Subject: Motor-driven concrete placing boom, 20 m

Hello,

We hire out concrete pumps for multi-storey buildings. Our crews drag the last lengths of hose across the reinforcement by hand. We want a motor-driven placing boom that stands on its own mast and carries the concrete from our pump to anywhere on the slab. We would take 60 a year.

It must place at any radius from 6.5 m to 20 m, all round, without ever having to unwind. It should turn about its mast at 3°/s. One man guides it with a handle at the hose or by radio. With the power off, the crew must be able to pull it round by hand.

The foot goes down through a floor opening of 1,200 to 1,500 mm square and stands on the concrete floor below, up to 3 m under the slab being poured. Our 3 m end hose weighs 120 kg full and must hang free above that slab. Nothing else may pass lower than 2.5 m over it. The site crane lifts 1,500 kg at most. We have allowed 5,650 kg for the whole machine, ready for work but empty of concrete.

Pump line and end hose are DN125, with 148 mm grooved ends to DIN 24118. A blocked line can reach 70 bar, and concrete wears pipes out, so they must be replaceable. Power is 400 V three-phase from a 16 A five-pin plug, 2.5 kW. Electrical gear should be IP54.

It works in wind up to 13.8 m/s. In a gale it must stand safely with the supply off.

A crane-steelwork shop will build it. They buy bar and tube in 6 m lengths, and their rolls take sheet up to 3.5 m wide.

Regards,
Site equipment manager

The designer's answer:

## What the concrete weighs and pushes

A 125 mm bore holds 29.5 kg of concrete a metre (12,272 mm² × 2.4 g/cm³). That puts 3.3 kN on an inner arm and, with the hose, 4.7 kN on an outer one.

At 70 bar the pipe's hoop stress is 7 × 125 / (2 × 4) = 109 MPa in a 133 × 4 tube. Worn to 2 mm it bears 7 × 129 / (2 × 2) = 226 MPa, so the wall at which a pipe is scrapped has to be fixed before release.

The hose sets the height. With the slab 3 m above the foot, the outlet must stay above 6 m. I put it at 6.84 m, which leaves room for sag.

## Two upright axes

The boom has an 11.4 m arm on the mast and an 8.6 m forearm under its tip. Both swing level. The elbow turns ±150°, so the inner radius is √(11.4² + 8.6² − 2 × 11.4 × 8.6 × cos 30°) = 5.84 m.

The forearm is estimated at 670 kg. With its concrete and hose it weighs 11.3 kN, acting about 4.3 m out: 49 kN m at the elbow.

| Choice | Taken | Alternative | Why it loses |
|---|---|---|---|
| Joints | both axes upright | a forearm that lifts | 49 kN m at 5°/s is 4.3 kW; the supply gives 2.5 |
| Arm lengths | 11.4 + 8.6 m | 10 + 10 m | the moment at the elbow grows with length squared, by a third |
| Forearm | tube held by chains | plain cantilever | 45 kN m at the root of a 245 × 2 tube is about 490 MPa; S355 yields at 355 |
| Arm beam | closed box | open section | slit open, the same box is some 2,500 times softer in twist |
| Balance | 2,350 kg about 7.8 m behind the mast | no ballast | the mast's moment rises from about 73 to 250 kN m |

## An arm that is twisted

When the forearm stands square to the arm, its 49 kN m twists the beam. A box of 350 × 250 × 5 bears 49 × 10⁶ / (2 × 345 × 245 × 5) = 58 MPa and turns about 3°. The outlet then sinks some 0.45 m, which the height allows for.

Top chords of 90 × 90 box run to a tower over the mast and carry the bending. Each pulls an estimated 78 kN, or 112 MPa where its wall is 2 mm. Their cross ties are flats on edge, which give as the arm twists.

## A forearm on chains

A fork under the elbow takes the tube's push, and an anchor 1.885 m higher takes the chains' pull: with 45 kN m about the fork's axle, 45 / 1.885 = 24 kN. The anchor swivels on a kingpin on the elbow's own axis, so the chains keep their tension as the forearm swings. At the kingpin's root, 24 kN × 150 mm on an 80 mm journal gives 72 MPa.

A 5 mm sleeve lies inside the foot of the 2 mm carrier tube. One of 3 mm would leave an estimated 268 MPa there, over the 355 / 1.5 = 237 MPa that I allow above a crew. With 7 mm of wall in place of 5 it is about 268 × 5 / 7 = 191 MPa.

The rising and falling pipes lie loose in their casings. They hang by lap rings at the apex and draw out there when worn. At 70 bar the apex joint is pushed apart by 129 kN (a 153 mm seal groove), or 16 kN on each of eight M16 bolts: 103 MPa. Ports in the casings show a leak.

## Mast and ballast

The ballast balances the two extremes: about 73 kN m forward when stretched and full, and the same backward when folded and empty. Across the mast's diagonal of 1.34 m that is 54 kN. Less a quarter of the weight, a foot lifts with about 38 kN. I allow 45 kN, on two M24 resin anchors.

The feet span 950 + 2 × 120 = 1,190 mm. The ballast is split into two boxes because of the crane.

## Turning the axes

Both axes use a four-point slewing ring with outside teeth of module 6 and a 24-tooth pinion. The mast's moment puts 4 × 73 / (24 × 0.794) = 15 kN on a slew ring screw M16.

| | Slew | Elbow |
|---|---|---|
| Estimated need | 12 kN m in wind, 18 to reach speed in 5 s | 5.4 wind + 1.3 tilt + 0.6 drag = 7.3 kN m |
| Motor × ratio × efficiency | 9.5 N m × 448 × 6.5 × 0.8 = 22 kN m | 6.4 N m × 448 × 3.9 × 0.8 = 8.9 kN m |
| Rated | 18 kN m | 7.5 kN m |
| Reducer, peak / limit | 3,400 / 5,000 N m | 2,300 / 2,400 N m |
| Speed at 1,500 rpm | 3.1°/s | 5.2°/s |

For hand pulling, a jack screw draws the drive plate back 24 mm, more than the 13.5 mm tooth depth. A separate encoder stays in mesh and keeps the angle. A sprung shoe drags on the elbow with 0.6 kN m, or 70 N at the outlet, so an empty forearm stays where it is left in still air. A full one can drift, because the arm's twist tilts the elbow's axis and turns the forearm with up to 49 × sin 3° / 2 = 1.3 kN m, at 45° to the arm. A shoe of 1.6 kN m would hold it, but the elbow would then need 8.3, over its rated 7.5. So the jack screw is only for an empty line, and a full one needs the rope release named in the check below.

The slew's brake slips at 22 kN m, which is a wind of 13.8 × √(22/12) = 18.7 m/s. Before a gale the crew stretch the forearm and turn a key at the mast's foot. A latch then holds the brake open with the supply off, and the boom swings to leeward.

## How the pieces are made

At 60 a year, sawn, laser-cut and welded work suits the shop, with no press tools. Beam, chords and tail stays are butt-welded from two lengths to suit 6 m stock. The carrier tube is rolled in two lengths of 3.09 m.

| Pieces | Material | Process and what it asks |
|---|---|---|
| Mast, tower, arm, tail | S355 | sawn angle, box and channel; straight cuts, mitres |
| Decks, ring seat, turning flange | S355 | cut, welded, then ring seats milled flat |
| Carrier tube | S355 sheet | laser-cut flat with its ports, rolled, seam-welded |
| Tie pins, root axle | 42CrMo4 | turned or sawn round bar |
| Pinions | 16MnCr5 | hobbed, broached, case-hardened |
| Kingpin; its bushes | S355; phosphor bronze | turned; R5 in the kingpin's shoulder |
| Encoder gears | acetal | turned, hobbed |
| Ballast boxes | S235 sheet | folded halves, filled with concrete |
| Forearm sleeves, cabinet, hoods | DC01 sheet | laser-cut, rolled or folded |

Bought: slewing rings, reducers, servo motors, encoders, slip ring, cast bends, clamps, chains, turnbuckles, wheels and switchgear.

## Cables and concrete through the joints

The concrete pipe passes through the centre of both rings on swivel clamps. A slip ring round the riser carries the supply, so the slew never has to unwind. Three cables run through a conduit on the right top chord to the elbow. The handle's cable makes two loose turns round the elbow's pipe, then runs through a duct in the forearm.

## Building it up and keeping it up

1. Weld, brace and anchor the mast, and strap in the riser.
2. Lift on the turntable with its ring, drive and mast cap. Shim the cap to the gap found.
3. Bolt on the tail. Pin the arm's chords, then bolt its root.
4. Hang the lower ballast box, then fit cabinet, pipes and forearm.
5. Tension the chains, and only then set the upper box, so that the mast stays within its moment.

The drive plates, couplings and loose pipes all come out without cutting.

## Check against the brief

- Radius 6.5 to 20 m, all round: met, 5.84 to 20.0 m, endless.
- 3°/s: met, 3.1 at rated motor speed.
- Opening of 1,200: met, but with only 5 mm a side. The welded feet must be gauged, and the mast lowered plumb.
- Hose free: to be tested. The outlet is 3.8 m above the highest slab, about 3.4 m at full twist, and the 0.4 m left must also take the bending of mast, arm and forearm.
- 2.5 m headroom: met; the ballast passes at 3.59 m, the outlet's wheels at about 3.3 m at full twist.
- Lifts of 1,500 kg: met; the heaviest, the upper box, is about 1,300 kg.
- 5,650 kg in all: **missed**. The estimate is 6,500 kg, about 15 % over. Shedding 850 kg has no cheap way; would the buyer take 6,500?
- DN125 ends, replaceable pipes: met, with a 125 mm bore and 148 mm ends at inlet and outlet. The apex bend is welded into its jacket, so it is changed as one piece with its flanges.
- 70 bar and the 120 kg hose: allowed for in the sums; to be proved by a pressure and load test.
- 400 V from a 16 A five-pin plug: met; the inlet matches it, and the motors' rated currents add up to 3.6 + 2.5 = 6.1 A.
- 2.5 kW: **missed** at peak. The motors give 2.0 kW at rated load, before their own losses, but 2.4 at peak torque, and the 24 V gear takes 0.08 more, so the losses carry the draw past 2.5. The controller must cap the two drives' joint power, and the draw must then be measured.
- Wind of 13.8 m/s: **missed**, as the anchors aren't sized for it. By estimate the elbow needs 7.3 of its rated 7.5 kN m, so its motor's heating has to be worked out. The mast and its anchors are open too, as the 73 kN m leaves out the wind; the anchors must be sized with it, gale included.
- Gale with the supply off: **missed**. Setting the latch needs power, so the crew must act before the supply goes. A 24 V battery must let the key work after that, on a circuit past the safety relay, which drops out with the supply and shuts the brake; how the boom rides with its forearm still bent has to be worked out.
- Handle, radio, IP54: to be tested. The radio's transmitter is bought with its receiver.
- Hand pulling with the power off: **missed**. It first needs four screws slackened at each drive, and a full forearm may drift. The elbow's are 4.5 m above the slab, so both drives need a release worked from the slab by rope, still to be designed. It must hold again as soon as the rope is let go, and the rope must be stowed above the 2.5 m headroom and fetched down with a pole.
- 6 m stock, 3.5 m rolls: met; the longest bar is 5.88 m, the longest rolled tube 3.09 m.
- 60 a year: not shown. That is five a month, and the shop's hours for one boom have to be worked out.

Weak spots still open: the outlet's sag and the elbow reducer's 4 % margin. That margin is gone if the efficiency is 0.84 and not 0.8 (6.4 × 448 × 0.84 = 2,408 N m), so the current limit must be set from measured torque, or a stronger reducer fitted. The carrier tube's foot holds the forearm over the crew, and its 191 MPa takes the load as spread evenly over tube and sleeve; the load test must bear that out. The fatigue of its welds under the pump's strokes needs a sum of its own. The rings' moment ratings still have to be confirmed with their supplier.

## Not yet fit to hang over a crew

The model that follows has no anchors sized for wind, no rope release, no battery and no cap on the drives' joint power. These four hold up its release, and so do the sums and tests left open above; the weight waits for the buyer.

design.py (build123d, millimetres) builds the pieces and their assembly, and ends with product, the parts list, where each made piece names the folder of its shop programs. Its other words: bodies: what moves as one, the first standing still; joins: how the copies of a body hold; joints: a tree, each at 0 in the pose drawn; couples: gears, screws, belts and cables; cables: drawn only; order: each copy with the way it comes from, and how far; show: about six seconds of the product at work; stands: false if it is held, hung or bolted down; mounted: what a wall, door or bench holds; carries: the load of its use; yearly: how many are made in a year; spec: the ratings, loads, sizes and flows of such a product; drives: what moves each axis; tools: tool points with their payload. Part 1 of 6:

FILE: design.py
"""Concrete placing boom robot, 20 m: a counterweighted arm slews on a lattice mast, and a chain-stayed pipe forearm slews under its tip."""

import math
from contextlib import contextmanager
from functools import cache
from typing import NamedTuple

from build123d import *


X, Y, Z = Vector(1, 0, 0), Vector(0, 1, 0), Vector(0, 0, 1)
SITE = Rot(0, 0, -90)  # the sizes below have the arm along X; on site it points to -Y
SIDES = (-1, 1)  # right and left, looking along the arm
WELD_FIT = 0.3  # a hole is this much wider than what is welded into it
ON_BASE = (Align.CENTER, Align.CENTER, Align.MIN)
PITCH = {3: 0.5, 4: 0.7, 5: 0.8, 6: 1, 8: 1.25, 10: 1.5, 12: 1.75, 16: 2, 20: 2.5, 24: 3}  # ISO 261, coarse
CLEAR = {3: 3.4, 4: 4.5, 5: 5.5, 6: 6.6, 8: 9, 10: 11, 12: 13.5, 16: 17.5, 20: 22, 24: 26}  # ISO 273, medium
RIVET_NUT = {4: 6, 5: 7, 6: 9}  # their holes, in walls too thin to tap


def sin(degrees):
    return math.sin(math.radians(degrees))


def cos(degrees):
    return math.cos(math.radians(degrees))


def tan(degrees):
    return math.tan(math.radians(degrees))


def polar(radius, angle, z=0):
    return Vector(radius * cos(angle), radius * sin(angle), z)


def circle_of(radius, count):
    """A bolt circle that straddles the X axis."""
    return [polar(radius, (k + 0.5) * 360 / count) for k in range(count)]


def corners(x, y):
    return [Vector(i * x, j * y) for i in SIDES for j in SIDES]


def frame(origin, z=Z, x=None):
    return Location(Plane(Vector(origin), x_dir=x, z_dir=z))


def point(place, *local):
    return (place * Pos(*local)).position


def heading(place, local):
    return point(place, local) - place.position


# ---------------------------------------------------------------- kinds of stock


class Section(NamedTuple):
    """A stock section, w along X and h along Y. Boxes have corners of two walls; angles and channels have their back on the axis.
    Angles and channels are cold-formed, and drawn without their bend radii"""

    kind: str
    w: float
    h: float = 0
    wall: float = 0


class Bore(NamedTuple):
    """A drilled hole; with a pitch it is tapped, and d is its thread."""

    at: Vector
    along: Vector
    d: float
    depth: float
    pitch: float = 0
    blind: bool = False


class Bar(NamedTuple):
    """A sawn length along Z from 0. start and end: mitre and bevel."""

    section: Section
    length: float
    holes: tuple = ()
    start: tuple = (0, 0)
    end: tuple = (0, 0)
    place: Location = None


class Strip(NamedTuple):
    """Folded sheet: flats with a bend (angle, inside radius) between each two. The base flat lies centred on z = 0, its width along Y."""

    t: float
    width: float
    flats: tuple
    bends: tuple
    base: int
    cutouts: tuple = ()  # flat, along it from its middle, across, diameter
    holes: tuple = ()


class Shell(NamedTuple):
    """Sheet rolled about Z, clockwise from -Y, where its seam lies. Holes: angle from X, height, diameter."""

    d: float
    t: float
    length: float
    holes: tuple = ()
    angle: float = 360


class Round(NamedTuple):
    """A turned piece along Z from 0: (diameter, z) along its outside and its bore, and grooves (diameter, from, to). root: the radius in its shoulder."""

    outside: tuple
    inside: tuple = ()
    grooves: tuple = ()
    holes: tuple = ()
    root: float = 0


class Bent(NamedTuple):
    """Tube or rod that starts along X and bends once toward Y."""

    d: float
    wall: float
    lead: float
    angle: float
    radius: float
    tail: float


class Ring(NamedTuple):
    """A four-point slewing ring with outside teeth: radii, screws and mass."""

    teeth: int
    race: float
    ball: float
    bore: float
    inner_bolts: float
    outer_bolts: float
    count: int
    screw: int
    kg: float

    @property
    def register(self):
        return MODULE * (self.teeth / 2 - 1.5)

    @property
    def centres(self):
        return MODULE * (self.teeth + PINION_TEETH) / 2


class Drive(NamedTuple):
    """What stands round a ring: the angles of pinion and encoder, the reducer's sizes, its plate (inner and outer edge, width),
    the plate's screws (inner and outer x, y), and the radii of the ring's guard and of the disc under the ring."""

    ring: Ring
    at: float
    encoder_at: float
    body_d: float
    flange_d: float
    pilot_d: float
    count: int
    plate: tuple
    slots: tuple
    guard_r: float
    disc_r: float

    @property
    def reducer_screws(self):
        return circle_of(self.flange_d / 2 - 13, self.count)

    @property
    def plate_screws(self):
        return [Vector(x, s * self.slots[2]) for x in self.slots[:2] for s in SIDES]

    @property
    def middle(self):
        return (self.at + self.encoder_at) / 2

    @property
    def gear(self):
        """The encoder gear's axis, with X midway between the two gears."""
        return polar(self.ring.centres, self.encoder_at - self.middle)


def tapped(at, along, size, depth, blind=False, pitch=None):
    return Bore(Vector(at), along, size, depth, pitch or PITCH[size], blind)


def gland_tap(at, size, t):
    """For a metric cable gland, through a plate. M25 grips 9 to 18 mm, M16 4.5 to 10."""
    return tapped(Vector(at) + Z * t, -Z, size, t, pitch=1.5)


def between(section, a, b, cut_a=None, cut_b=None, across=Y):
    """A bar from a to b with its w toward across; its ends are sawn to planes with the normals cut_a and cut_b."""
    a, b = Vector(a), Vector(b)
    along = (b - a).normalized()
    side = (across - along * across.dot(along)).normalized()
    angles = [tuple(math.degrees(math.atan(-n.dot(u) / n.dot(along))) for u in (side, along.cross(side))) if n else (0, 0) for n in (cut_a, cut_b)]
    return Bar(section, (b - a).length, (), *angles, frame(a, along, side))


def axis_at(bar, x):
    """Where a placed bar's axis reaches x."""
    along = heading(bar.place, Z)
    return bar.place.position + along * ((x - bar.place.position.X) / along.X)


def pinned(bar):
    """The bar with a hole for a pin sleeve near its start, square to the arm."""
    across = heading(bar.place.inverse(), Y)
    return bar._replace(holes=(*bar.holes, Bore(Z * EYE_END - across * (TIE.w / 2 + 2), across, PIN_SLEEVE_D, TIE.w + 4)))


def weeping(bar, z):
    """The hollow bar with a hole at its low end, which lets water out"""
    return bar._replace(holes=(*bar.holes, Bore(Vector(0, -bar.section.h / 2, z), Y, 8, bar.section.wall)))


def channel(t, width, outside, leg, radius, **more):
    """A U of sheet from its outside sizes."""
    return Strip(t, width, (leg - radius - t, outside - 2 * (radius + t), leg - radius - t), ((90, radius),) * 2, 1, **more)


def stepped(*steps, edge=1):
    """An outside profile from (diameter, length) steps, large end first, with both ends chamfered."""
    points, z = [], 0
    for d, length in steps:
        points += [(d, z), (d, z + length)]
        z += length
    return ((steps[0][0] - 2 * edge, 0), (steps[0][0], edge), *points[1:-1], (steps[-1][0], z - edge), (steps[-1][0] - 2 * edge, z))


def bored(d, length, edge=1):
    return ((d + 2 * edge, 0), (d, edge), (d, length - edge), (d + 2 * edge, length))


def flats_of(strip):
    """The plane at the middle of each flat's underside."""
    planes = {strip.base: Location()}
    for way in SIDES:
        k = strip.base
        while 0 <= k + way < len(strip.flats):
            angle, radius = strip.bends[min(k, k + way)]
            centre = radius + strip.t if angle > 0 else -radius
            planes[k + way] = planes[k] * Pos(way * strip.flats[k] / 2, 0, centre) * Rot(0, -way * angle, 0) * Pos(way * strip.flats[k + way] / 2, 0, -centre)
            k += way
    return [planes[k] for k in sorted(planes)]


# ---------------------------------------------------------------- axes

REACH = 20000
ARM = 11400  # slew axis to elbow axis
ELBOW_RANGE = 150  # each way; the slew turns all round
DECK = 7530  # top of both decks, underside of the beams
BEAM_H = 250
BEAM_Z, BEAM_TOP = DECK + BEAM_H / 2, DECK + BEAM_H

# ---------------------------------------------------------------- concrete line: DN125 with 148 mm grooved ends to DIN 24118

PIPE = Section("tube", 133, wall=4)
BORE_D, PIPE_R = PIPE.w - 2 * PIPE.wall, PIPE.w / 2
COLLAR_D, COLLAR_L, RIM_W, GROOVE_D, GROOVE_W = 148, 40, 16, 138, 12
PIPE_SEAT_D, PIPE_SEAT_L = 134, 6  # a socket centres the pipe, and keeps the weld out of the bore
COLLAR_OUT = COLLAR_L - PIPE_SEAT_L
JOINT_GAP = 3  # between two collars
BEND_R = 275
BEND_LEG = BEND_R + COLLAR_L
INLET_Z, LINE_Z = 130, 8400
SWIVEL_Z = LINE_Z - BEND_LEG - JOINT_GAP
PIPE_L = 3000  # over the collars
COUPLING_BOLTS, COUPLING_GRIP = 106, 44
U_BOLT_X = PIPE_R + 6
THRUST_RING_T, SWIVEL_PLAY = 3, 0.5  # under a swivel's running lip
PORT_D, PORT_PITCH, VENT_D = 40, 650, 24


def pipe(over_collars):
    return Bar(PIPE, over_collars - 2 * COLLAR_OUT)


def ports(*heights):
    """Openings along the top of a casing: a leak shows at them and can't build up pressure, and a gauge reaches the pipe's wall"""
    return tuple((90, z, PORT_D) for z in heights)


LINE_PIPE = pipe(PIPE_L)
RISER_TOP = pipe(SWIVEL_Z - INLET_Z - BEND_LEG - 2 * PIPE_L - 3 * JOINT_GAP)
MAKE_UP_PIPE = pipe((ARM - 2 * BEND_LEG - 3 * PIPE_L - 6 * JOINT_GAP) / 2)
COLLAR = Round(((PIPE_SEAT_D + 8, 0), (COLLAR_D, 3), (COLLAR_D, COLLAR_L - 1), (COLLAR_D - 2, COLLAR_L)),
               ((PIPE_SEAT_D, 0), (PIPE_SEAT_D, PIPE_SEAT_L), (BORE_D, PIPE_SEAT_L), (BORE_D, COLLAR_L - 0.5), (BORE_D + 1, COLLAR_L)), ((GROOVE_D, COLLAR_L - RIM_W - GROOVE_W, COLLAR_L - RIM_W),))
LINE_BEND = Bent(PIPE.w + 8, PIPE.wall + 4, 0.5, 90, BEND_R - 0.5, 0.5)
# The thick length of the arm pipe is a vented splash casing round a plain pipe
GUARD_D, GUARD_FROM, GUARD_RING_T, GUARD_VENTS = 219, 130, 3, [polar(89, a) for a in range(0, 360, 90)]
PIPE_GUARD = Shell(GUARD_D, 1.2, PIPE_L - 2 * GUARD_FROM, ports(*range(400, 2400, PORT_PITCH)))


def cuff(d, length, holes=(), play=WELD_FIT):
    """A band of sheet round a tube."""
    return Shell(d + play + 4, 2, length, holes)


GUARD_COLLAR = cuff(GUARD_D, 110)

# ---------------------------------------------------------------- mast

MAST, MAST_TURN = 950, 11
HALF = MAST / 2
CHORD = Section("angle", 150, 150, 6)
FOOT, FOOT_OUT, FOOT_T = 330, 120, 12  # the feet pass a floor opening of 1200
ANCHORS = (Vector(-65, -65), Vector(80, 80))  # from the mast's corner
ANCHOR_OUT, ANCHOR_DEPTH = 70, 300  # the anchor rods above the floor, and in it
GUSSET_W, GUSSET_H, GUSSET_T = 115, 220, 8
BAY, FIRST_TIE = 1270, 740
TIE_LEVELS = [FIRST_TIE + k * BAY for k in range(6)]
SPLICE_Z = 3900  # the chords are butt-welded from two lengths
MAST_BOLT = 65  # from the corner
CAP, CAP_T, CAP_TOP, CAP_BOLTS = 980, 8, 7370, (7210, 7310)
# The cap drops over the mast with this play a side, more than the two weldments stray. At each pair of bolts the fitter fills the gap that he finds, 2 to 8, with a pack
# of galvanised shims in steps of 1, and the bolts draw the band over the rest; the pack for the nominal gap is drawn, and the faces that it lies on are left unpainted
CAP_PLAY, SHIM_W, SHIM_H, SHIMS = 5, 80, 160, {"Cap shim": 2, "Thin cap shim": 1}
SHIM_PACK = ("Cap shim", "Thin cap shim", "Cap shim")
CAP_INSIDE, CAP_BAND_T, CAP_BAND_FLAT = HALF + CAP_PLAY, 4, 202
CAP_BAND_Z = CAP_TOP - CAP_T - CAP_BAND_FLAT / 2
CAP_BAND = Strip(CAP_BAND_T, 2 * CAP_INSIDE, (CAP_BAND_FLAT, 22), ((90, CAP_BAND_T),), 0,
                 tuple((0, CAP_BAND_Z - z, s * (HALF - MAST_BOLT), CLEAR[20]) for z in CAP_BOLTS for s in SIDES))  # its lip leads the mast in
CAP_RIB = Bar(Section("rect", 20, 4), 2 * (HALF - MAST_BOLT) - 80)  # along the middle of each band, between its bolts
STOOL_TOP, RING_SEAT_D, RING_SEAT_BORE, RING_SEAT_T = 7442, 960, 844, 30
RING_STOOL = Shell(934, 8, STOOL_TOP - RING_SEAT_T - CAP_TOP)
CAP_HOLE_D = RING_STOOL.d - 2 * RING_STOOL.t - 4
# Four webs across the cap's corners bear the stool between the bands
CAP_WEB_H, CAP_WEB_FROM = 90, (RING_STOOL.d - RING_STOOL.t) / 2 / cos(45) - CAP_INSIDE
CAP_WEB = between(Section("rect", 6, CAP_WEB_H), (-CAP_WEB_FROM, -CAP_INSIDE, 0), (-CAP_INSIDE, -CAP_WEB_FROM, 0), Y, X, across=X + Y)
OPENING = MAST - 2 * CHORD.w
BRACE, BRACE_SLOPE, SHORT_SLOPE, SHORT_Z = Section("angle", 60, 40, 2.5), 57, 40, 350  # two cross back to back
TIE_ANGLE, TIE_END = Section("angle", 40, 120, 2.5), 12
BRACKET = Section("angle", 60, 60, 5)
SOCKET_X, SOCKET_SCREWS, MAST_EARTH_X = -150, 50, -280  # the supply inlet, and the stud for its earth wire and the site's earth rod
MAIN_SWITCH_X, SWITCH_SCREWS = -365, 45  # the main isolator, within reach at the foot
PARK_SWITCH_X = 200  # the key that parks the boom for wind
CABLE_TAB, CABLE_TAB_T, CABLE_TAB_EDGE, SUPPLY_CORNER = 85, 4, 25, Vector(70 - HALF, HALF - 70)  # tabs whose glands carry the supply cable
CABLE_TAB_TAPS = [gland_tap((0, 0), 25, CABLE_TAB_T)]


def chord(low, high):
    levels = [z - low for z in (*TIE_LEVELS, *CAP_BOLTS) if low < z < high]
    return Bar(CHORD, high - low, tuple(Bore(leg * MAST_BOLT + Z * z, into, CLEAR[20], CHORD.wall) for z in levels for leg, into in ((X, Y), (Y, X))))


def brace(slope):
    return Bar(BRACE, OPENING / cos(slope), (), (slope, 0), (slope, 0))


LOWER_CHORD, UPPER_CHORD = chord(FOOT_T, SPLICE_Z), chord(SPLICE_Z, CAP_TOP - CAP_T)
MAST_BRACE, SHORT_BRACE = brace(BRACE_SLOPE), brace(SHORT_SLOPE)
MAST_TIE = Bar(TIE_ANGLE, MAST - 2 * TIE_END, tuple(Bore(Vector(0, TIE_ANGLE.h / 2, z - TIE_END), X, CLEAR[20], TIE_ANGLE.wall) for z in (MAST_BOLT, MAST - MAST_BOLT)), (45, 0), (-45, 0))
BASE_TIE = Bar(Section("rect", 60, 6), MAST - 2 * (FOOT - FOOT_OUT))
BRACKET_L, BRACKET_HOLES_Y = MAST - 36, 35
RISER_BRACKET = Bar(BRACKET, BRACKET_L, (
    *(Bore(Vector(0, BRACKET_HOLES_Y, BRACKET_L / 2 + s * U_BOLT_X), X, CLEAR[12], BRACKET.wall) for s in SIDES),
    *(tapped((0, BRACKET_HOLES_Y, BRACKET_L / 2 + x + s * span), X, 5, BRACKET.wall) for x, span in ((SOCKET_X, SOCKET_SCREWS), (MAIN_SWITCH_X, SWITCH_SCREWS), (PARK_SWITCH_X, SWITCH_SCREWS)) for s in SIDES),
))

# ---------------------------------------------------------------- slewing rings and drives, alike at both axes

MODULE, PINION_TEETH, BACKLASH = 6, 24, 0.3
SLEW_RING = Ring(teeth=156, race=422, ball=20, bore=380, inner_bolts=397, outer_bolts=443, count=24, screw=16, kg=84)
ELBOW_RING = Ring(teeth=93, race=235, ball=16, bore=196, inner_bolts=210, outer_bolts=255, count=20, screw=12, kg=40)
RING_H, RING_STEP, RING_GAP, RING_THREAD, SEAT = 56, 16, 3, 32, 2  # each ring sits in a seat that is machined after welding
FLANGE_T, FLANGE_R = 15, 325  # the forearm's turning flange
SLEW_DRIVE = Drive(SLEW_RING, at=180, encoder_at=205, body_d=210, flange_d=270, pilot_d=190, count=10, plate=(-160, 170, 300), slots=(-105, 125, 125), guard_r=484, disc_r=RING_SEAT_D / 2)
ELBOW_DRIVE = Drive(ELBOW_RING, at=0, encoder_at=60, body_d=166, flange_d=220, pilot_d=150, count=6, plate=(-140, 160, 250), slots=(-90, 115, 96), guard_r=305, disc_r=FLANGE_R)
RATIO = 448
PINION_Z, PINION_W, PINION_HUB_D, PINION_L, PINION_RECESS = -80, 54, 90, 84, 17  # heights from the deck's top
SPLINES, SPLINE_IN, SPLINE_OUT, SPLINE_W, SPLINE_R = 8, 52, 60, 10, 0.5  # ISO 14, 8 x 52 x 60
CAP_D, END_CAP_T, PINION_FILLET = 70, 6, 0.8
TIP_D = MODULE * (PINION_TEETH + 2)
PINION = Round(stepped((TIP_D, PINION_W), (PINION_HUB_D, PINION_L - PINION_W)), ((CAP_D + 4, 0), (CAP_D + 4, PINION_RECESS), (SPLINE_IN, PINION_RECESS), (SPLINE_IN, PINION_L - 1), (SPLINE_IN + 2, PINION_L)))
PLATE_T, REDUCER_FLANGE_T, REDUCER_H = 20, 18, 330
RELEASE = 24  # slots let a jack screw draw the pinion out of mesh, so that the arms can be pulled round by hand
JACK_GAP, JACK_T, JACK_L, JACK_HEAD_ROOM = 40, 15, 70, 10.5  # the screw's head lies between two blocks, so that it pushes as well as it pulls
MOTOR, MOTOR_FLANGE_T, MOTOR_PILOT_D, MOTOR_SHAFT_D, MOTOR_SHAFT_L = 130, 12, 110, 22, 55  # IEC 130 servo flange
MOTOR_SCREWS = circle_of(72.5, 4)
SLEW_MOTOR_L, ELBOW_MOTOR_L = 290, 250
# For a gale the boom is parked from the ground. A key at the mast's foot has the controller lift the slew's brake and pulse a latch, which holds the brake open with the supply off:
# the boom swings to leeward with its pinion in mesh, damped by the reducer and the drive's dynamic brake. The latch drops out when the brake is next lifted
LATCH_W, LATCH_H, LATCH_D, LATCH_Z = 70, 48, 50, SLEW_MOTOR_L - 75
ENCODER_D, ENCODER_H, ENCODER_FLANGE_T, ENCODER_SHAFT_D, ENCODER_PILOT_D = 58, 70, 8, 12, 25
ENCODER_SCREWS = circle_of(37, 3)
ENCODER_GEAR_Z, ENCODER_GEAR_W, ENCODER_GEAR_L, ENCODER_HUB_D = -70, 16, 34, 36
SET_SCREW_Z = (ENCODER_GEAR_W + ENCODER_GEAR_L) / 2
ENCODER_GEAR = Round(stepped((TIP_D, ENCODER_GEAR_W), (ENCODER_HUB_D, ENCODER_GEAR_L - ENCODER_GEAR_W)), bored(ENCODER_SHAFT_D, ENCODER_GEAR_L, 0.5))
SET_SCREW_TAP = [tapped((ENCODER_HUB_D / 2, 0, SET_SCREW_Z), -X, 6, (ENCODER_HUB_D - ENCODER_SHAFT_D) / 2 + 1)]
SWITCH_L, SWITCH_HOLE_D, SWITCH_GAP, SWITCH_RANGE = 100, 12.5, 2, 4
JIG_HOLE_D = 6.6  # to screw a plate to the machine's table
# A wall under each deck runs round the ring; a pan that is screwed to three posts shuts in the two gears
SHIELD_T, SHIELD_H, SHIELD_GAP, MESH_R = 2, 62, 4, TIP_D / 2 + RELEASE + 6
GUARD_POST = Bar(Section("round", 16), 66, (tapped((0, 0, 0), Z, 6, 12, blind=True),))
# A slip ring on the riser takes the supply across the slew
SLIP_Z, SLIP_BORE, SLIP_HUB_D, SLIP_D, SLIP_H, SLIP_SCREW_Z, SLIP_TAB_X, SLIP_TAB_Z, SLIP_TAB_T = 7560, 150, 180, 270, 160, 14, 160, 30, 3
# A sleeve under its case's tab runs in a radial fork: the case turns with the arm, and floats with the riser by 15 sideways and 8 up and down
SLIP_PIN_D, SLIP_PIN_L, SLIP_FLOAT, SLIP_PLAY = 12, 20, 15, 0.3


def deck_taps(drive, t):
    """The tapped holes of a deck, which is drawn upside down: its seat is on top."""
    ring = drive.ring
    plate, encoder = (Rot(0, 0, -a) * Pos(ring.centres, 0, t) for a in (drive.at, drive.encoder_at))
    return [
        *(tapped(p + Z * (t - SEAT), -Z, ring.screw, t - SEAT) for p in circle_of(ring.inner_bolts, ring.count)),
        *(tapped(point(plate, p), -Z, 16, t) for p in drive.plate_screws),
        *(tapped(point(encoder, p), -Z, 5, t) for p in ENCODER_SCREWS),
    ]


def plate_taps(drive):
    """For the reducer and the jack screw."""
    return [*(tapped(p + Z * PLATE_T, -Z, 12, PLATE_T) for p in drive.reducer_screws), tapped((drive.plate[1], 0, PLATE_T / 2), -X, 10, 42, blind=True)]


def plate_jig(drive):
    return [Vector(x, s * 45) for x in (drive.plate[0] + 20, drive.plate[1] - 20) for s in SIDES]


def inner_seat(ring):
    return ring.bore - 0.1, ring.race


def outer_seat(ring):
    return ring.race, ring.register + 0.1


def outer_ring_holes(ring, t):
    return [Bore(p + Z * (t - SEAT), -Z, CLEAR[ring.screw], t - SEAT) for p in circle_of(ring.outer_bolts, ring.count)]


def ring_guard(drive):
    opening = 2 * math.degrees(math.asin((drive.gear.Y + MESH_R) / (drive.guard_r + SHIELD_T)))
    return Shell(2 * (drive.guard_r + SHIELD_T), SHIELD_T, SHIELD_H, angle=360 - round(opening))


def mesh_guard(drive):
    """Its legs end just short of the ring's guard."""
    leg = round(drive.gear.X - math.sqrt((drive.guard_r + SHIELD_T) ** 2 - (drive.gear.Y + MESH_R) ** 2)) - 1
    return Strip(SHIELD_T, GUARD_POST.length - 1, (leg, 2 * drive.gear.Y, leg), ((90, MESH_R),) * 2, 1)


def guard_posts(drive):
    reach = MESH_R - GUARD_POST.section.w
    return [Vector(drive.gear.X + reach, 0), *(Vector(drive.gear.X - 60, s * (drive.gear.Y + reach)) for s in SIDES)]


SLEW_GUARD, ELBOW_GUARD, SLEW_MESH_GUARD, ELBOW_MESH_GUARD = ring_guard(SLEW_DRIVE), ring_guard(ELBOW_DRIVE), mesh_guard(SLEW_DRIVE), mesh_guard(ELBOW_DRIVE)
RING_SEAT_HOLES, RING_SEAT_JIG = outer_ring_holes(SLEW_RING, RING_SEAT_T), circle_of(471, 8)

# ---------------------------------------------------------------- turntable and tower

DECK_T, DECK_R, DECK_HOLE_R, DECK_REAR, DECK_REAR_HALF = 20, 495, 372, -800, 160
TURNTABLE_HOLES = deck_taps(SLEW_DRIVE, DECK_T)
TURNTABLE_JIG = [*circle_of(465, 4), *(Vector(-750, s * 130) for s in SIDES)]
SIDE_Y, SIDE_W = 350, 100  # middle and width of the side beams, the tower and the tail beams
INNER_Y, OUTER_Y = SIDE_Y - SIDE_W / 2, SIDE_Y + SIDE_W / 2
FRAME_REAR, FRAME_FRONT = -1400, 440
HOOD_X, HOOD_L, HOOD_TOP, HOOD_SCREWS, HOOD_SCREW_Z, HOOD_LAP = -620, 420, 8220, 185, 7740, 25
SIDE_PLUGS, PLUG_D = (-250, 100), 30  # plugged holes for waxing the beam's inside
SIDE_BEAM = Bar(Section("box", SIDE_W, BEAM_H, 4), FRAME_FRONT - FRAME_REAR, (
    *(Bore(Vector(SIDE_W / 2, j * (HOOD_SCREW_Z - BEAM_Z), HOOD_X + s * HOOD_SCREWS - FRAME_REAR), -X, RIVET_NUT[6], 4) for s in SIDES for j in SIDES),
    *(Bore(Vector(-SIDE_W / 2, 0, x - FRAME_REAR), X, PLUG_D, 4) for x in SIDE_PLUGS)))  # either way up
FRONT_BEAM = Bar(Section("box", 140, BEAM_H, 5), 2 * INNER_Y)
TIE = Section("box", 90, 90, 2)
CROSS_BEAM = Bar(TIE, 2 * INNER_Y)
PAD_W, PAD_T, ROOT_PLATE_T = 480, 20, 12  # their faces are blasted and left bare, to carry the arm's twist by friction
PAD_WINDOW = (290, 170, 30)
ROOT_SCREWS = [Vector(s * 210, z) for s in SIDES for z in (-90, -30, 30, 90)]
ARM_PAD_TAPS = [tapped(p + Z * PAD_T, -Z, 16, PAD_T) for p in ROOT_SCREWS]
JOINT_W, JOINT_T, JOINT_BOLTS = 220, 8, corners(80, 85)
LEG_FOOT, LEG_HEAD, LEG_TOP = 210, 63, 9190
LEG_LINE = between(Section("box", SIDE_W, 120, 2.5), (LEG_FOOT, 0, BEAM_TOP), (LEG_HEAD, 0, LEG_TOP), Z, Z)
# A leg bears on the side beam's two webs only, so it is butt-welded to a foot with a thicker wall, and the seam is ground flush
TOWER_FOOT = weeping(LEG_LINE._replace(section=LEG_LINE.section._replace(wall=5), length=100, end=(0, 0)), 18)
TOWER_LEG = LEG_LINE._replace(length=LEG_LINE.length - TOWER_FOOT.length, start=(0, 0), place=LEG_LINE.place * Pos(0, 0, TOWER_FOOT.length))
TOWER_CAP_L, TUBE_CAP_T = 250, 2  # caps keep the rain out of the legs and the ties
CHEEK_T, CHEEK_LOW, CHEEK_TOP, CHEEK_HALF = 8, 9040, 9460, 160
CHORD_PIN, DIAGONAL_PIN, STAY_PIN = Vector(80, 0, 9400), Vector(105, 0, 9270), Vector(-80, 0, 9400)
HEAD_BEAM, HEAD_BEAM_Z = Bar(TIE._replace(wall=3), 2 * (INNER_Y - CHEEK_T)), 9160
TOWER_CABLES = [(Vector(100, 215 - 40 * lane), size) for lane, size in enumerate((25, 16, 25))]  # with their glands' sizes
CABLE_BRACKET_TAPS = [gland_tap(at, size, CABLE_TAB_T) for at, size in TOWER_CABLES]
# Cheeks, lugs and sleeves are drilled in line after welding, with arm and tail bolted to the turntable; a tapered nose draws them together on site
PIN_D, PIN_HOLE_D, PIN_NOSE, PIN_PLAY, PIN_SLEEVE_D, EYE_END = 30, 30.5, 10, 0.4, 42, 55
PIN_L, PIN_HEAD = SIDE_W + 2 * CHEEK_T + PIN_NOSE + 0.5, 8
TIE_PIN = Round((*stepped((44, PIN_HEAD), (PIN_D - 0.1, PIN_L))[:-2], (PIN_D - 0.1, PIN_HEAD + PIN_L - PIN_NOSE), (PIN_D - 6, PIN_HEAD + PIN_L)),
                holes=(tapped(Z * (PIN_HEAD + PIN_L), -Z, 16, 28, blind=True),))
PIN_SLEEVE = Round(stepped((PIN_SLEEVE_D - 0.2, SIDE_W - 1)), bored(PIN_HOLE_D, SIDE_W - 1))
PIN_SLEEVE_HOLE = [Bore(Z * (SIDE_W - 1), -Z, PIN_HOLE_D, SIDE_W - 1)]
# Top chords (78 kN) and tail stays (63 kN) have an eye plate on both sides of each pin; one bevelled weld fuses sleeve, plate and wall
EYE_PLATE_T, EYE_PLATE_W, EYE_PLATE_L, EYE_PLATE_HEEL = 3, 78, 180, 50
CHEEK_HOLES = [Bore(Vector(pin.X, pin.Z - CHEEK_LOW, CHEEK_T), -Z, PIN_HOLE_D, CHEEK_T) for pin in (CHORD_PIN, DIAGONAL_PIN, STAY_PIN)]
HOOD_H = HOOD_TOP - HOOD_SCREW_Z + HOOD_LAP
SLEW_HOOD = channel(1.2, HOOD_L, 2 * INNER_Y, HOOD_H, 3)
SLEW_HOOD = SLEW_HOOD._replace(cutouts=tuple((k, (k - 1) * (SLEW_HOOD.flats[0] / 2 - HOOD_LAP), s * HOOD_SCREWS, CLEAR[6]) for k in (0, 2) for s in SIDES))
HOOD_END_H = 420

# ---------------------------------------------------------------- main arm

BEAM = Section("box", 350, BEAM_H, 5)  # it takes the whole moment of a forearm that stands square to it as twist
BEAM_Y = BEAM.w / 2
BEAM_START, BEAM_END = FRAME_FRONT + PAD_T + ROOT_PLATE_T, ARM - 270
BEAM_L = (BEAM_END - BEAM_START) / 2  # beam and top chords are butt-welded from two lengths
# The arm hangs level on four slings: its centre of gravity lies midway between two pairs of eyes
ARM_EYES, ARM_EYE, EYE_LAP = (6570, 8420), Bent(20, 0, 190, 180, 65, 190), 110
HORN_X, HORN_SCREWS = 9350, 50
ROOT_DRAINS, TIP_DRAINS, DRAIN_D, DRAIN_BOSS_D = (1350, 3800), (500, 1450), 25, 75  # a boss makes good what each drain takes from the wall


def drains(places):
    return tuple(Bore(Vector(0, -BEAM_H / 2, z), Y, DRAIN_D, BEAM.wall) for z in places)


ROOT_BEAM = Bar(BEAM, BEAM_L, drains(ROOT_DRAINS))
TIP_BEAM = Bar(BEAM, BEAM_L, (*drains(TIP_DRAINS), *(tapped((s * HORN_SCREWS, -BEAM_H / 2, HORN_X - BEAM_START - BEAM_L), Y, 5, BEAM.wall) for s in SIDES)))
FLANK = Section("box", 80, BEAM_H, 3)
FLANK_Y, FLANK_OUT = BEAM_Y + FLANK.w / 2, BEAM_Y + FLANK.w
NODE, NODE_X = Bar(FLANK, 360), 5650
BULKHEAD_W, BULKHEAD_T = 96, 8
LANDING_Y = BEAM_Y + BULKHEAD_W / 2
TIP_FROM, NOSE_X = ARM - 1050, 500
CHORD_LANDING, DIAGONAL_LANDING = Vector(TIP_FROM - BULKHEAD_T, 0, 7725), Vector(NODE_X - BULKHEAD_T, 0, 7720)


def tie_line(pin, landing, side):
    a, b = pin + Y * side * SIDE_Y, landing + Y * side * LANDING_Y
    return between(TIE, a - (b - a).normalized() * EYE_END, b, None, X)


def under(bar, x, way=1):
    """The middle of a placed bar's lower face (upper, with way -1) at x."""
    return axis_at(bar, x) - heading(bar.place, Y) * (way * bar.section.h / 2)


CHORD_LINE = {s: tie_line(CHORD_PIN, CHORD_LANDING, s) for s in SIDES}
CHORD_L = CHORD_LINE[1].length / 2
CHORD_ROOT = pinned(CHORD_LINE[1]._replace(length=CHORD_L, end=(0, 0)))
CHORD_TIP = {s: weeping(c._replace(section=TIE._replace(wall=2.5), length=CHORD_L, place=c.place * Pos(0, 0, CHORD_L)), CHORD_L - 25) for s, c in CHORD_LINE.items()}
DIAGONAL_LINE = {s: tie_line(DIAGONAL_PIN, DIAGONAL_LANDING, s) for s in SIDES}
DIAGONAL = {s: pinned(weeping(d, d.length - 30)) for s, d in DIAGONAL_LINE.items()}
TRUSS_POST = {s: between(Section("box", 70, 70, 2.5), (5860, s * FLANK_Y, BEAM_TOP), under(c, 6400), Z, heading(c.place, Y)) for s, c in CHORD_LINE.items()}
LIGHT = Section("box", 60, 60, 2)
WEB_STRUT = {s: between(LIGHT, under(DIAGONAL[s], 3050, -1), under(c, 2700), heading(DIAGONAL[s].place, Y), heading(c.place, Y)) for s, c in CHORD_LINE.items()}


def cross_tie(x):
    """A flat on edge, which gives as the arm twists and the chords slide past each other."""
    ends = [axis_at(c, x) - heading(c.place, X) * (s * TIE.w / 2) for s, c in CHORD_LINE.items()]
    along = heading(CHORD_LINE[1].place, Z)
    return between(Section("rect", 8, 70), *ends, *(heading(c.place, X) for c in CHORD_LINE.values()), across=along)


ROOT_CROSS_TIE, TIP_CROSS_TIE = cross_tie(3800), cross_tie(7900)
STANDS = (1500, 4250, 6150, 7080, 10370)
SADDLE_W, SADDLE_L, SADDLE_T = 190, 104, 6
BEAM_PAD_L, BEAM_PAD_W, BEAM_PAD_T = 120, 226, 4  # it spreads a load over the beam's thin wall
STAND_POST = Bar(TIE, LINE_Z - PIPE_R - SADDLE_T - BEAM_PAD_T - BEAM_TOP)
STAND_BRACES, STAND_BRACE_H, STAND_BRACE_SLOPE = ((2, 180), (3, 0), (4, 0), (4, 180)), 300, 55  # which stand, and which way
STAND_BRACE_FOOT = TIE.w / 2 + STAND_BRACE_H / tan(STAND_BRACE_SLOPE)
STAND_BRACE = between(Section("rect", 8, 30), (STAND_BRACE_FOOT, 0, BEAM_PAD_T), (TIE.w / 2, 0, BEAM_PAD_T + STAND_BRACE_H), Z, X)
CONDUIT_OUT, CONDUIT_UP = 95, 95  # from the right top chord's axis
CONDUIT = Bar(Section("tube", 60, wall=1.5), 5880)
BUSH_LIP = 4
HOLDERS, HOLDER_T = [400 + 1950 * k for k in range(6)], 8
# The step is a frame: two bars run right across the beam's underside, and the rail passes under both
STEP, STEP_BARS, STEP_Y, STEP_RAIL_IN = Section("box", 60, 60, 2), (930, 550), 600, 30
STEP_BAR, STEP_RAIL = Bar(STEP, STEP_Y + BEAM_Y - 2 * BEAM.wall), Bar(Section("box", 30, 30, 3), 620)

# ---------------------------------------------------------------- elbow, from its axis

TIP_DECK_T, TIP_DECK_R, TIP_HOLE_R, TIP_DECK_REAR = 16, 315, 170, -580
TIP_DECK_TAPS = deck_taps(ELBOW_DRIVE, TIP_DECK_T)
TIP_WINDOW_X, TIP_WINDOW = -470, (160, 140, 40)  # it lightens the deck where the beam lies on it
TIP_DECK_JIG = [Vector(x, s * 100) for x in (-420, 620) for s in SIDES]
JUNCTION_X, JUNCTION_SCREWS = 410, 70
POST_TOP, POST_HEAD_T, POST_WEB_Z, POST_WEB_T, POST_WEB_FRONT = 8780, 12, 8640, 8, 72
LEG_AT, LEG_TOP_AT, STRUT_AT, STRUT_TOP_AT = -194, 10, -600, -127
POST_LEG = between(Section("box", FLANK.w, 140, 3), (LEG_AT, 0, BEAM_TOP), (LEG_TOP_AT, 0, POST_TOP), Z, Z)
POST_STRUT = between(Section("box", FLANK.w, 100, 3), (STRUT_AT, 0, BEAM_TOP), (STRUT_TOP_AT, 0, POST_TOP), Z, Z)
POST_LEAN = math.degrees(math.atan((LEG_TOP_AT - LEG_AT) / (POST_TOP - BEAM_TOP)))
POST_HEEL = LEG_AT - POST_LEG.section.h / 2 / cos(POST_LEAN)
# A web on the backs of both legs takes the stays' pull of 24 kN across the post when the forearm stands square to the arm.
# The pipe's bend passes through its upper window, and a hand reaches the swivel through the lower one
POST_BACK_T, POST_BACK_W = 3, 2 * FLANK_OUT - 24
POST_BACK_L = POST_LEG.length - POST_BACK_T * tan(POST_LEAN)
POST_WINDOWS = ((672, 220, 350), (225, 220, 260))  # middle up the web, width, length
# Each tip side is welded from four lengths, with through diaphragms under the strut's heel and under the leg's rear and front walls
DIAPHRAGM_T, DIAPHRAGMS = 6, (-657, BEAM_END - ARM + 1, -127)
TIP_SIDE_FROM = (TIP_FROM - ARM, *(x + DIAPHRAGM_T for x in DIAPHRAGMS))
REAR_TIP_SIDE, STRUT_SEAT, LEG_SEAT, FRONT_TIP_SIDE = (Bar(FLANK, to - start) for start, to in zip(TIP_SIDE_FROM, (*DIAPHRAGMS, NOSE_X)))
TIP_SIDE = FRONT_TIP_SIDE._replace(holes=tuple(Bore(Vector(-FLANK.w / 2, 0, JUNCTION_X + s * JUNCTION_SCREWS - TIP_SIDE_FROM[-1]), X, RIVET_NUT[5], FLANK.wall) for s in SIDES))
NOSE_FLAT, NOSE_T, NOSE_LEAD = 160, 3, 10
NOSE_R = FLANK_OUT - NOSE_FLAT / 2 - NOSE_T
TIP_NOSE = Strip(NOSE_T, BEAM_H, (NOSE_LEAD, NOSE_FLAT, NOSE_LEAD), ((90, NOSE_R),) * 2, 1, ((1, 0, PLATE_T / 2 - BEAM_H / 2, 30),))  # a key reaches the jack screw through it
FLANGE_Z = DECK - TIP_DECK_T + 2 * SEAT - RING_H - RING_STEP - FLANGE_T
# The striker ends in an arc about the elbow's axis. Its edge reaches a switch's axis at 151 degrees and covers its face from 151.6 on;
# the loaded forearm stops in 0.8 more, and the striker's pad meets a buffer at 153
STOP_AT, STOP_FROM, STOP_W, STOP_T, STOP_H = 153, 460, 140, 20, 132
BUFFER_R, BUFFER_D, BUFFER_L, BUFFER_STUD = 520, 100, 80, 28
STRIKER_FROM, STRIKER_ROOT_W, STRIKER_R, STRIKER_W, STRIKER_T, STRIKER_CORNER = 272, 170, BUFFER_R + BUFFER_D / 2 + 5, 70, 12, 2
STRIKER_PAD = Bar(Section("box", BUFFER_D, STRIKER_W, 6), (BUFFER_D - STRIKER_T) / 2)  # one above the striker and one below
SWITCH_TAB_R, SWITCH_TAB_T, SWITCH_TAB_W, SWITCH_LEAD = 592, 6, 40, BUFFER_L + 21
STOP_Z = FLANGE_Z - STRIKER_T / 2
STOP_LUG_TAPS = [tapped((BUFFER_R, STOP_Z - DECK + TIP_DECK_T, STOP_T), -Z, 16, STOP_T)]
# Two stacks of eight disc springs press a shoe on the flange's rim with 5.4 kN. It drags with 0.6 kN m, so that an empty forearm stays where the hand leaves it in still air; a full one can drift
BRAKE_X, BRAKE_Z, BRAKE_W, BRAKE_LUG_T, BRAKE_BAR_T, BRAKE_BOLTS = FLANGE_R + 10, FLANGE_Z + FLANGE_T / 2, 120, 20, 10, 42
BRAKE_SHOE = Bar(Section("round", 40), 40)
BRAKE_LUG_TAPS = [tapped((s * BRAKE_BOLTS, 0, BRAKE_LUG_T), -Z, 12, BRAKE_LUG_T) for s in SIDES]
DISC_SPRING_D, DISC_SPRING_BORE, STACK_FREE, STACK_FITTED = 25, 12.2, 16.4, 13.4  # DIN 2093 A 25
COVER_LOW, COVER_H, COVER_Y, COVER_REAR, COVER_LID_REAR, COVER_T = 7820, 400, 235, -10, 150, 1.2
COVER_POSTS, COVER_SCREW_Z, COVER_FLAT = (70, 440), 7860, 60
COVER_R = COVER_Y - COVER_FLAT / 2
COVER_SIDE = NOSE_X + NOSE_LEAD - COVER_REAR
ELBOW_COVER = Strip(COVER_T, COVER_H, (COVER_SIDE, COVER_FLAT, COVER_SIDE), ((90, COVER_R),) * 2, 1,
                    tuple((k, (k - 1) * (COVER_REAR + COVER_SIDE / 2 - x), COVER_SCREW_Z - COVER_LOW - COVER_H / 2, CLEAR[6]) for k in (0, 2) for x in COVER_POSTS))
COVER_POST = Bar(Section("box", 30, 30, 3), 110, (Bore(Vector(15, 0, COVER_SCREW_Z - BEAM_TOP), -X, RIVET_NUT[6], 3),))
# The stays' anchor swivels on a kingpin on the elbow's axis, so that their pull stays the same; the room between its bushes is packed with grease
KINGPIN_D, JOURNAL_D, KINGPIN_ROOT, KINGPIN_Z = 105, 80, 5, 8630
ANCHOR_Z, BUSH_D, BUSH_FLANGE, BUSH_L, ANCHOR_SLEEVE_D, ANCHOR_L = 8825, 90, 8, 50, 110, 214
JOURNAL_L = ANCHOR_L + 2 * BUSH_FLANGE + 0.3
KINGPIN_L = ANCHOR_Z - KINGPIN_Z + JOURNAL_L
KINGPIN = Round(stepped((KINGPIN_D, ANCHOR_Z - KINGPIN_Z), (JOURNAL_D - 0.2, JOURNAL_L)), holes=(tapped(Z * KINGPIN_L, -Z, 16, 28, blind=True),), root=KINGPIN_ROOT)
ANCHOR_SLEEVE = Round(stepped((ANCHOR_SLEEVE_D, ANCHOR_L)), bored(BUSH_D, ANCHOR_L))
ANCHOR_BUSH = Round(stepped((ANCHOR_SLEEVE_D, BUSH_FLANGE), (BUSH_D + 0.09, BUSH_L - BUSH_FLANGE), edge=0.5),
                    (*bored(JOURNAL_D, BUSH_L, KINGPIN_ROOT + 0.5)[:2], *bored(JOURNAL_D, BUSH_L, 0.5)[2:]))  # its chamfer clears the kingpin's root
ANCHOR_PIN_AT, EAR_R, EAR_Y, EAR_T, EAR_REAR, YOKE_T = Vector(150, 0, 8975), 115, 100, 8, -65, 10
YOKE_LEVELS = (8860, 8990)
AXLE_D, LINK_GAP, ANCHOR_DISC_D = 40, 18.4, 170
SPACER_L = (2 * EAR_Y - 3 * LINK_GAP - 0.4) / 4
ANCHOR_SPACER = Round(stepped((160, SPACER_L)), bored(AXLE_D + 0.5, SPACER_L))


def axle(length):
    return Bar(Section("round", AXLE_D), length, (tapped((0, 0, 0), Z, 16, 28, blind=True), tapped(Z * length, -Z, 16, 28, blind=True)))


ANCHOR_PIN = axle(2 * (EAR_Y + EAR_T))

# ---------------------------------------------------------------- forearm: s runs along a pipe's axis, n square to it and upward

ROOT_Z, RISE, FALL, APEX_X = 6780, 26, 55, 6440
RISING = frame((ARM, 0, ROOT_Z), (cos(RISE), 0, sin(RISE)), Y)
APEX_S = APEX_X / cos(RISE)
FALLING = frame(point(RISING, 0, 0, APEX_S), (cos(FALL), 0, -sin(FALL)), Y)
MOUTH_S = (REACH - ARM - APEX_X) / cos(FALL)
LOWER_BEND = LINE_BEND._replace(lead=40, angle=90 + RISE, radius=BEND_R, tail=40)
LOWER_LEG = BEND_R * tan(LOWER_BEND.angle / 2) + LOWER_BEND.lead + COLLAR_L
DROP_PIPE = pipe(SWIVEL_Z - ROOT_Z - LOWER_LEG - JOINT_GAP)
GUIDE_D, GUIDE_L = 178, 80
GUIDE_SLEEVE = Bar(Section("tube", GUIDE_D, wall=12.5), GUIDE_L, tuple(tapped(p + Z * GUIDE_L / 2, -p.normalized(), 12, 13.5) for p in circle_of(GUIDE_D / 2, 3)))
KEY_HOLE_D, KEY_HOLES = 22, [polar(ELBOW_RING.inner_bolts, a + s * 180 / ELBOW_RING.count) for a in (0, 180) for s in SIDES]  # each screw of the inner ring comes over one as the elbow turns

FLANGE_JIG, FLANGE_CABLE = circle_of(298, 4), Vector(115, 60)
TURNING_FLANGE_HOLES = [*outer_ring_holes(ELBOW_RING, FLANGE_T), gland_tap(FLANGE_CABLE, 16, FLANGE_T)]
ROOT_PIN, FORK_Y, FORK_T, FORK_TOE = Vector(350, 0, 7090), 155, 10, 240
ROOT_PIN_LOCAL = point(RISING.inverse(), ROOT_PIN + X * ARM)
HUB_L, WHEEL_D, RIM_D, TYRE_W, TYRE_Z, TREADS, WHEEL_RIBS = 180, 560, 420, 100, 60, 24, 6  # they keep the bend and the outlet off the ground while the crane lays the forearm down; it doesn't stand on them
ROOT_AXLE = axle(2 * (FORK_Y + FORK_T) + HUB_L + 1)
CARRIER_D, FOOT_S, CARRIER_FOOT_T, FLANGE_S, MID_RING_T, PIPE_FLANGE_T = 245, 580, 20, 6780, 5, 20
# The tube carries the stays' thrust; it is rolled in two lengths
CARRIER_TUBE = Shell(CARRIER_D, 2, (FLANGE_S - FOOT_S - CARRIER_FOOT_T - MID_RING_T) / 2, ports(*range(800, 2800, PORT_PITCH)))
# A sleeve inside its root takes the lugs' load from the foot; one bevelled weld fuses sleeve, tube and foot
ROOT_SLEEVE = Shell(CARRIER_D - 2 * CARRIER_TUBE.t - WELD_FIT, 5, 120)
# The rising and the falling pipe lie loose in their casings on guide rings. Each hangs by a lap ring between the flanges of the apex, and draws out there
PASS_D, LAP_D, LAP_T, LAP_L, GUIDE_RING_L = COLLAR_D + 2, 166, 10, 30, 30
LAP_OUT, LAP_SEAT, VENTS = LAP_L - PIPE_SEAT_L, (PASS_D / 2 - 9, LAP_D / 2 + 0.5), [polar(103, a) for a in range(0, 360, 60)]
LAP_RING = Round(stepped((LAP_D, LAP_T), (PASS_D - 1, LAP_L - LAP_T), edge=0.5), ((BORE_D + 1, 0), (BORE_D, 0.5), (BORE_D, LAP_OUT), (PIPE_SEAT_D, LAP_OUT), (PIPE_SEAT_D, LAP_L)))
GUIDE_RING = Round(stepped((PASS_D - 1, GUIDE_RING_L), edge=3), bored(PIPE.w + WELD_FIT, GUIDE_RING_L, 0.5))
RISING_FROM = LOWER_LEG + JOINT_GAP + COLLAR_OUT
RISING_PIPE = Bar(PIPE, (FLANGE_S + PIPE_FLANGE_T - LAP_OUT - RISING_FROM) / 2)
CABLE_N, CABLE_HOLE_D = -96, 14.25
CARRIER_FOOT_TAPS = [gland_tap((0, CABLE_N), 16, CARRIER_FOOT_T)]
CARRIER_FLANGE_D, OUTLET_FLANGE_D = 340, 390
CARRIER_BOLTS, OUTLET_BOLTS = circle_of(146, 8), circle_of(135, 8)  # close to the bend, for a thrust of 129 kN at 70 bar
FLANGE_CABLE_HOLE = Bore(Vector(0, CABLE_N, PIPE_FLANGE_T), -Z, CABLE_HOLE_D, PIPE_FLANGE_T)
CARRIER_FLANGE_HOLES, OUTLET_FLANGE_HOLES = (
    [FLANGE_CABLE_HOLE, *(Bore(p + Z * PIPE_FLANGE_T, -Z, CLEAR[16], PIPE_FLANGE_T) for p in bolts)] for bolts in (CARRIER_BOLTS, OUTLET_BOLTS))
FALLING_FLANGE_HOLES = [FLANGE_CABLE_HOLE, *(tapped(p + Z * PIPE_FLANGE_T, -Z, 16, PIPE_FLANGE_T) for p in OUTLET_BOLTS)]
O_RING_D, O_RING_CORD, O_GROOVE_W, O_GROOVE_DEPTH = 140, 5, 6.6, 3.9
O_GROOVE, PIPE_FLANGE_JIG = (O_RING_D / 2, O_RING_D / 2 + O_GROOVE_W), [X * s * 130 for s in SIDES]
APEX_R, FALL_S = 305, APEX_S - FLANGE_S
APEX_LEAD = FALL_S - APEX_R * tan((RISE + FALL) / 2) - 2 * PIPE_FLANGE_T
APEX_BEND = Bent(145, 10, APEX_LEAD, RISE + FALL, APEX_R, APEX_LEAD)
JACKET = Section("tube", 219, wall=4)  # it carries the top stay's bracket and the falling leg
BRACKET_BACK, BRACKET_TOE, BRACKET_WRAP = 25, 6, 48  # degrees of the bend under the bracket's body; height and degrees at the end of its tapering toe
JACKET_RING = Shell(JACKET.w, JACKET.wall, APEX_LEAD, ((180, APEX_LEAD / 2, VENT_D),), 180)  # two halves close each end of the jacket once the bend is welded to its flanges and tested
FALLING_FROM = FALL_S - PIPE_FLANGE_T + LAP_OUT
FALLING_PIPE = Bar(PIPE, MOUTH_S - COLLAR_OUT - FALLING_FROM)
UPPER_SLEEVE_D, LOWER_SLEEVE_D, SLEEVE_T, STEP_S, HEAD_S, STEP_RING_T = 315, 285, 1.5, 2500, 3230, 4  # the sleeves carry the head
CUFF_L, CUFF_SCREWS = 130, range(0, 360, 60)
# The handle's cable is drawn through a small pipe, whose ends stand in the flanges
DUCT, DUCT_SEAT = Section("tube", 14, wall=1.5), 10
RISING_DUCT = Bar(DUCT, CARRIER_TUBE.length + MID_RING_T / 2 + DUCT_SEAT)
APEX_DUCT = Bent(DUCT.w, DUCT.wall, APEX_LEAD + DUCT_SEAT, APEX_BEND.angle, APEX_R + CABLE_N, APEX_LEAD + DUCT_SEAT)
FALLING_DUCT = Bar(DUCT, HEAD_S - FALL_S + 2 * DUCT_SEAT)
UPPER_SLEEVE = Shell(UPPER_SLEEVE_D, SLEEVE_T, STEP_S - FALL_S, (*ports(*range(400, 1800, PORT_PITCH)), *((a, STEP_S - FALL_S - CUFF_L / 2, RIVET_NUT[6]) for a in CUFF_SCREWS)))
LOWER_SLEEVE = Shell(LOWER_SLEEVE_D, SLEEVE_T, HEAD_S - STEP_S - STEP_RING_T, ports(360))
SLEEVE_CUFF = cuff(UPPER_SLEEVE_D, CUFF_L, tuple((a, CUFF_L / 2, CLEAR[6]) for a in CUFF_SCREWS), play=0.6)  # it slides on over the paint
HEAD_CUFF = cuff(LOWER_SLEEVE_D, 60)
HEAD_H, HEAD_W, HEAD_R, HEAD_SIDE_T, HEAD_BACK_T, SHROUD_T = 340, 220, 80, 5, 4, 2.5
# On site the mast stands in a floor opening, at most 3 m below the slab being poured: the end hose of 3 m hangs free, and ballast and gears pass 3.5 m or more overhead.
# The handle is drawn parked on the head. For work it is unscrewed, drawn down on the lead of its reel and strapped to the end of the hose
HEAD_END, WHEEL_S, HANDLE_S, HANDLE_SCREWS, REEL_S, REEL_D, REEL_SCREWS = MOUTH_S - 80, MOUTH_S - 230, 3310, 56, 3490, 120, 72
HEAD_L = HEAD_END - HEAD_S - HEAD_BACK_T
HEAD_SHROUD = channel(SHROUD_T, HEAD_W, HEAD_H, HEAD_L, HEAD_R)
SHROUD_S = HEAD_S + HEAD_BACK_T + HEAD_SHROUD.flats[0] / 2
HEAD_SHROUD = HEAD_SHROUD._replace(cutouts=(
    (1, 0, 0, PASS_D), *((1, -70, s * 75, 16) for s in SIDES), (0, REEL_S - SHROUD_S, 0, CABLE_HOLE_D),  # for the pipe, rain and the cable
    *((0, at - SHROUD_S, s * span, RIVET_NUT[5]) for at, span in ((HANDLE_S, HANDLE_SCREWS), (REEL_S, REEL_SCREWS)) for s in SIDES)))
STUB_SHOULDER = 28
STUB_AXLE = Round(stepped((70, STUB_SHOULDER), (AXLE_D, HUB_L + 1)), holes=(tapped(Z * (STUB_SHOULDER + HUB_L + 1), -Z, 16, 28, blind=True),))
BAND_W, BAND_BOLTS = 70, 168  # the bolts, from the tube's axis


def band(t, radius, wrap, ear, neck):
    """Half a clamp. The ears of two halves stand 0.2 apart, and close as the bolts squeeze the tube."""
    return Strip(t, BAND_W, (ear, neck, neck, ear), ((wrap, radius), (-2 * wrap, CARRIER_D / 2), (wrap, radius)), 0)


def band_centre(strip):
    """The tube's axis, from the middle of a band's first ear."""
    return point(flats_of(strip)[1], strip.flats[1] / 2, 0, -CARRIER_D / 2)


def band_bolts(strip):
    return [Vector(band_centre(strip).X + s * BAND_BOLTS, 0, strip.t) for s in SIDES]


BAND = band(t=5, radius=8, wrap=81, ear=56, neck=8.2)
BAND = BAND._replace(cutouts=tuple((k, s * (BAND_BOLTS - band_centre(BAND).X), 0, CLEAR[12]) for k, s in zip((0, 3), SIDES)))
STAY_BAND = band(t=10, radius=20, wrap=76, ear=41.5, neck=7)  # a half that carries a stay is thicker, and spreads its lug's pull round the thin tube
STAY_BAND = STAY_BAND._replace(holes=tuple(Bore(at, -Z, CLEAR[12], STAY_BAND.t) for at in band_bolts(STAY_BAND)))
BANDS, STAY_BANDS = (1220, 2450, 4030, 4930), (2450, 4030)
CARRIER_CUFF, CUFFED_BANDS = cuff(CARRIER_D, 250), BANDS[:2]
